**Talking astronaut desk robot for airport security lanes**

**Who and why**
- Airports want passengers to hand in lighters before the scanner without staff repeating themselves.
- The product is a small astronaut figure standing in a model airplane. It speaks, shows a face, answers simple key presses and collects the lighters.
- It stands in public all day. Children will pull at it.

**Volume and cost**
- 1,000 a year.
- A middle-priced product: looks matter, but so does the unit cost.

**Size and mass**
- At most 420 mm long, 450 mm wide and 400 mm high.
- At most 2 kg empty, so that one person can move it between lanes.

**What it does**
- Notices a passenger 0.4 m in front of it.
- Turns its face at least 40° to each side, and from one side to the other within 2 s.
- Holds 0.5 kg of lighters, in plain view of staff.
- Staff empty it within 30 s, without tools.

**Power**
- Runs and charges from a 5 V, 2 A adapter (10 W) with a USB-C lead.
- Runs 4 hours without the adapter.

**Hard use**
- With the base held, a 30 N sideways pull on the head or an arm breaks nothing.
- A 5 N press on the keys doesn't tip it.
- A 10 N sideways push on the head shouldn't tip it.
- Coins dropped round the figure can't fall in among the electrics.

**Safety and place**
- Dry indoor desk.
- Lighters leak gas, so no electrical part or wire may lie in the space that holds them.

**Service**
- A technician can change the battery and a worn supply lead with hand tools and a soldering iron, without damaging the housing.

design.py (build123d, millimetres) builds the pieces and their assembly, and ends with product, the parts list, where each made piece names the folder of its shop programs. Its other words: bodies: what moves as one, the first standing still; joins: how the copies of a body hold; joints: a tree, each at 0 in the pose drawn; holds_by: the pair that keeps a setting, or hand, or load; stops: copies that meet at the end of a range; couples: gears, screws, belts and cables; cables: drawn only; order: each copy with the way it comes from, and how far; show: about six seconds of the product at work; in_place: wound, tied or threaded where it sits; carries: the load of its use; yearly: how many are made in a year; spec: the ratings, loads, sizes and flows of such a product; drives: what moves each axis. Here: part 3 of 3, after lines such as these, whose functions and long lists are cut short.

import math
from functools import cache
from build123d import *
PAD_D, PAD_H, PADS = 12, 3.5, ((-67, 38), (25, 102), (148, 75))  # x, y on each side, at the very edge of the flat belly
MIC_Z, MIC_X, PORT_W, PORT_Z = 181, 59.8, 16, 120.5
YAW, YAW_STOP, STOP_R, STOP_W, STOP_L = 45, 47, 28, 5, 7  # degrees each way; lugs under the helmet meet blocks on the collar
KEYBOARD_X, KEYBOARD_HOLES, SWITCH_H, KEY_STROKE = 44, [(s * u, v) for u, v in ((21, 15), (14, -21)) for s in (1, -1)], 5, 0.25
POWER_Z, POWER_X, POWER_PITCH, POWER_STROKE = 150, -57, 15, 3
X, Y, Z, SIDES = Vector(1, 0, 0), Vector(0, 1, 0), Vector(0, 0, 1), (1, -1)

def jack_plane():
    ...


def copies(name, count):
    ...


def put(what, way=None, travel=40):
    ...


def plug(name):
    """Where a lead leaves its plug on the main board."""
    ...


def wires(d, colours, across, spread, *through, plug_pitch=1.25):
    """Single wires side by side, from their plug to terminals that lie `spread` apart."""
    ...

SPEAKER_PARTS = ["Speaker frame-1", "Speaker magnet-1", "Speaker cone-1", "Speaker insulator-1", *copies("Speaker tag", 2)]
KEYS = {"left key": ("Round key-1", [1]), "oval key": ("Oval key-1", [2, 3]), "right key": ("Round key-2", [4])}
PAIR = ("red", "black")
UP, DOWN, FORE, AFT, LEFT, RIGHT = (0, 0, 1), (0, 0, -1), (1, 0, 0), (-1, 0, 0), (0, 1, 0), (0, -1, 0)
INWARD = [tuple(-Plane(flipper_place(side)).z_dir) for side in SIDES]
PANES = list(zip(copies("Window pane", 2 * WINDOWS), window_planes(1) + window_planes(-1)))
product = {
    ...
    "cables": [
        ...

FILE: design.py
        *wires(0.8, PAIR, Y, 2, plug("microphone"), ["base", [20, 27, 135], DOWN], ["base", [31, 24, 131], FORE], ["base", [38, 12, 150], UP], ["base", [39, 7, 172], UP],
               ["base", [47, 3, MIC_Z - 1], [1, -0.4, 0.3]], ["base", [MIC_X - 4.3, 0, MIC_Z], FORE], plug_pitch=1),
    ],
    # For service the rear helmet lies aside on its lead. Boards, servo and cell lie behind the rear torso, which does likewise after deck screws and feet.
    "order": [
        # The servo is driven to its middle, and the pinion goes on where a setting pin passes through the frame into one of its holes.
        {"group": "servo frame", "steps": [
            put("Drive frame-1"), put(["Servo case-1", "Servo output-1"], DOWN), put(copies("Servo screw", 2), DOWN), put("Pinion-1", UP), put("Pinion screw-1", UP)]},
        {"group": "collar", "steps": [put("Collar-1"), put(["Infrared sender-1", "Infrared receiver-1"], AFT, 8)]},
        {"group": "screen", "steps": [
            put("Display frame-1"), put("Display gasket-1", AFT), put(["Display board-1", "Display screen-1"], AFT), put(copies("Display screw", 4), AFT)]},
        {"group": "back of the head", "steps": [
            put("Helmet rear-1"), put(SPEAKER_PARTS, FORE, 80), put(copies("Speaker screw", 4), FORE, 80)]},
        # A second pin, through the frame into the neck gear, holds the head straight while the teeth slide into mesh; both pins then come out.
        {"group": "head", "steps": [
            put("Helmet front-1"), put("Visor rim-1", AFT, 80), put("Camera-1", AFT, 60), put("@screen", AFT, 80), put(copies("Display frame screw", 4), AFT, 60),
            put("Visor-1", FORE), put("Crest strip-1", AFT, 60), put("Neck-1", AFT, 80), put("@back of the head", AFT, 80),
            put(copies("Helmet screw", 4), AFT, 80), put("Ear disc-1", LEFT), put("Ear disc-2", RIGHT),
            put("@collar", DOWN), put("Neck gear-1", DOWN), put(copies("Gear screw", 2), DOWN), put("@servo frame", DOWN), put(copies("Frame screw", 4), DOWN)]},
        *[{"group": f"flipper {k}", "steps": [put(f"Flipper-{k}"), put(f"Flipper back-{k}", way)]} for k, way in zip((1, 2), INWARD)],
        {"group": "keypad", "steps": [
            put("Key board-1"), *[put([f"Key switch-{k}", f"Key switch button-{k}"], FORE) for k in (1, 2, 3, 4)], put("USB socket-1", FORE)]},
        {"group": "battery", "steps": [put("Cell cradle-1"), put("Cell pad-1", UP), put("Cell-1", UP), {"put": ["Cell tie-1"], "in_place": "tied"}, put("Foot LED-1", UP)]},
        {"group": "back", "steps": [put("Torso rear-1"), put(["Power switch-1", "Power slider-1"], FORE, 90), put(copies("Switch screw", 2), FORE, 90)]},
        *[{"group": f"sole {k}", "steps": [put(f"Sole-{k}"), put(f"Insert-{k}", DOWN)]} for k in (1, 2)],
        # The flippers' screws lean toward the open back, so that a straight driver passes the opposite rim.
        {"group": "figure", "steps": [
            put("Torso front-1"),
            *[step for k, way in zip((1, 2), INWARD) for step in (put(f"@flipper {k}", -Vector(way), 20), put(f"Flipper washer-{k}", way), put(f"Flipper screw-{k}", way))],
            put([cap for cap, _ in KEYS.values()], AFT, 70), put(copies("Key pad", 4), AFT, 70), put("Microphone-1", AFT, 70),
            put("@keypad", AFT, 70), put(copies("Key board screw", 4), AFT, 60), put("Main board-1", AFT, 60), put(copies("Main board screw", 4), AFT, 60),
            put("Foot light-1", AFT), put("@battery", AFT, 60),
            {"put": ["@head"], "path": [[-5, 0, 2.2], [-90, 0, 0]]}, put(copies("Head screw", 2), AFT, 60),  # the head is fast before its leads are plugged in
            put("@back", AFT, 90), put(copies("Torso screw", 6), AFT, 80), put(copies("Foot", 2), DOWN), put("@sole 1", DOWN), put("@sole 2", DOWN),
            put(copies("Foot screw", 4), DOWN), put("USB plug-1", DOWN)]},
        # The supply lead's bare end goes down through the grommet as the figure is set on the deck.
        {"group": "cockpit", "steps": [
            put("Deck-1"), put("Lead grommet-1", UP, 20), put("@figure", UP, 80), put(copies("Deck washer", 2), DOWN, 110), put(copies("Deck screw", 2), DOWN, 110)]},
        {"group": "inlet", "steps": [put("Socket plate-1"), put("Supply socket-1", jack_plane().z_dir), put("Socket nut-1", -jack_plane().z_dir, 15)]},
        {"group": "right half", "steps": [put("Hull right-1"), put("Bin side right-1", LEFT, 150)]},
        put("Hull left-1"), put("Bin side left-1", RIGHT, 150),
        put("@cockpit", RIGHT, 160), put("@right half", RIGHT, 160), put(copies("Post screw", 4), DOWN), put(copies("Pad", 2 * len(PADS)), DOWN),
        # Through the hatch's opening the lead is led out at the tail, where it is soldered to its socket, and clipped. A new lead goes in the same way.
        put("@inlet", jack_plane().z_dir, 25), put(copies("Plate screw", 2), jack_plane().z_dir, 15),
        put("Lead clip-1", DOWN, 90), put("Clip screw-1", DOWN, 100), put("Hatch-1", DOWN), put(copies("Hatch screw", 2), DOWN),
        *[put(pane, plane.z_dir, 10) for pane, plane in PANES],
        # Before the nose goes on, a bead of neutral-cure silicone is laid from the bin round the cross wall, and on between the deck's edge and the bin's sides.
        put("Nose-1", FORE, 90),
    ],
    "show": [{"move": {"power": POWER_STROKE}, "seconds": 0.3}, {"light": True, "seconds": 0.4}, {"move": {"head yaw": -YAW}, "seconds": 1}, {"move": {"head yaw": YAW}, "seconds": 1.8},
             {"move": {"head yaw": -20}, "seconds": 1.3}, {"move": {"left key": KEY_STROKE}, "seconds": 0.3}, {"move": {"left key": 0}, "seconds": 0.3},
             {"move": {"head yaw": 0}, "seconds": 0.6}],
    "spec": {"grams": 1700, "size": [364, 402, 350], "volts": 5, "watts": 10, "run_hours": 4,
             "loads": [{"on": "Helmet front-1", "newtons": 30, "way": [0, 1, 0], "at": [20, -60, 300]}, {"on": "Flipper-1", "newtons": 30, "way": [0, 1, 0], "at": [3, 75, 166]}]},
}
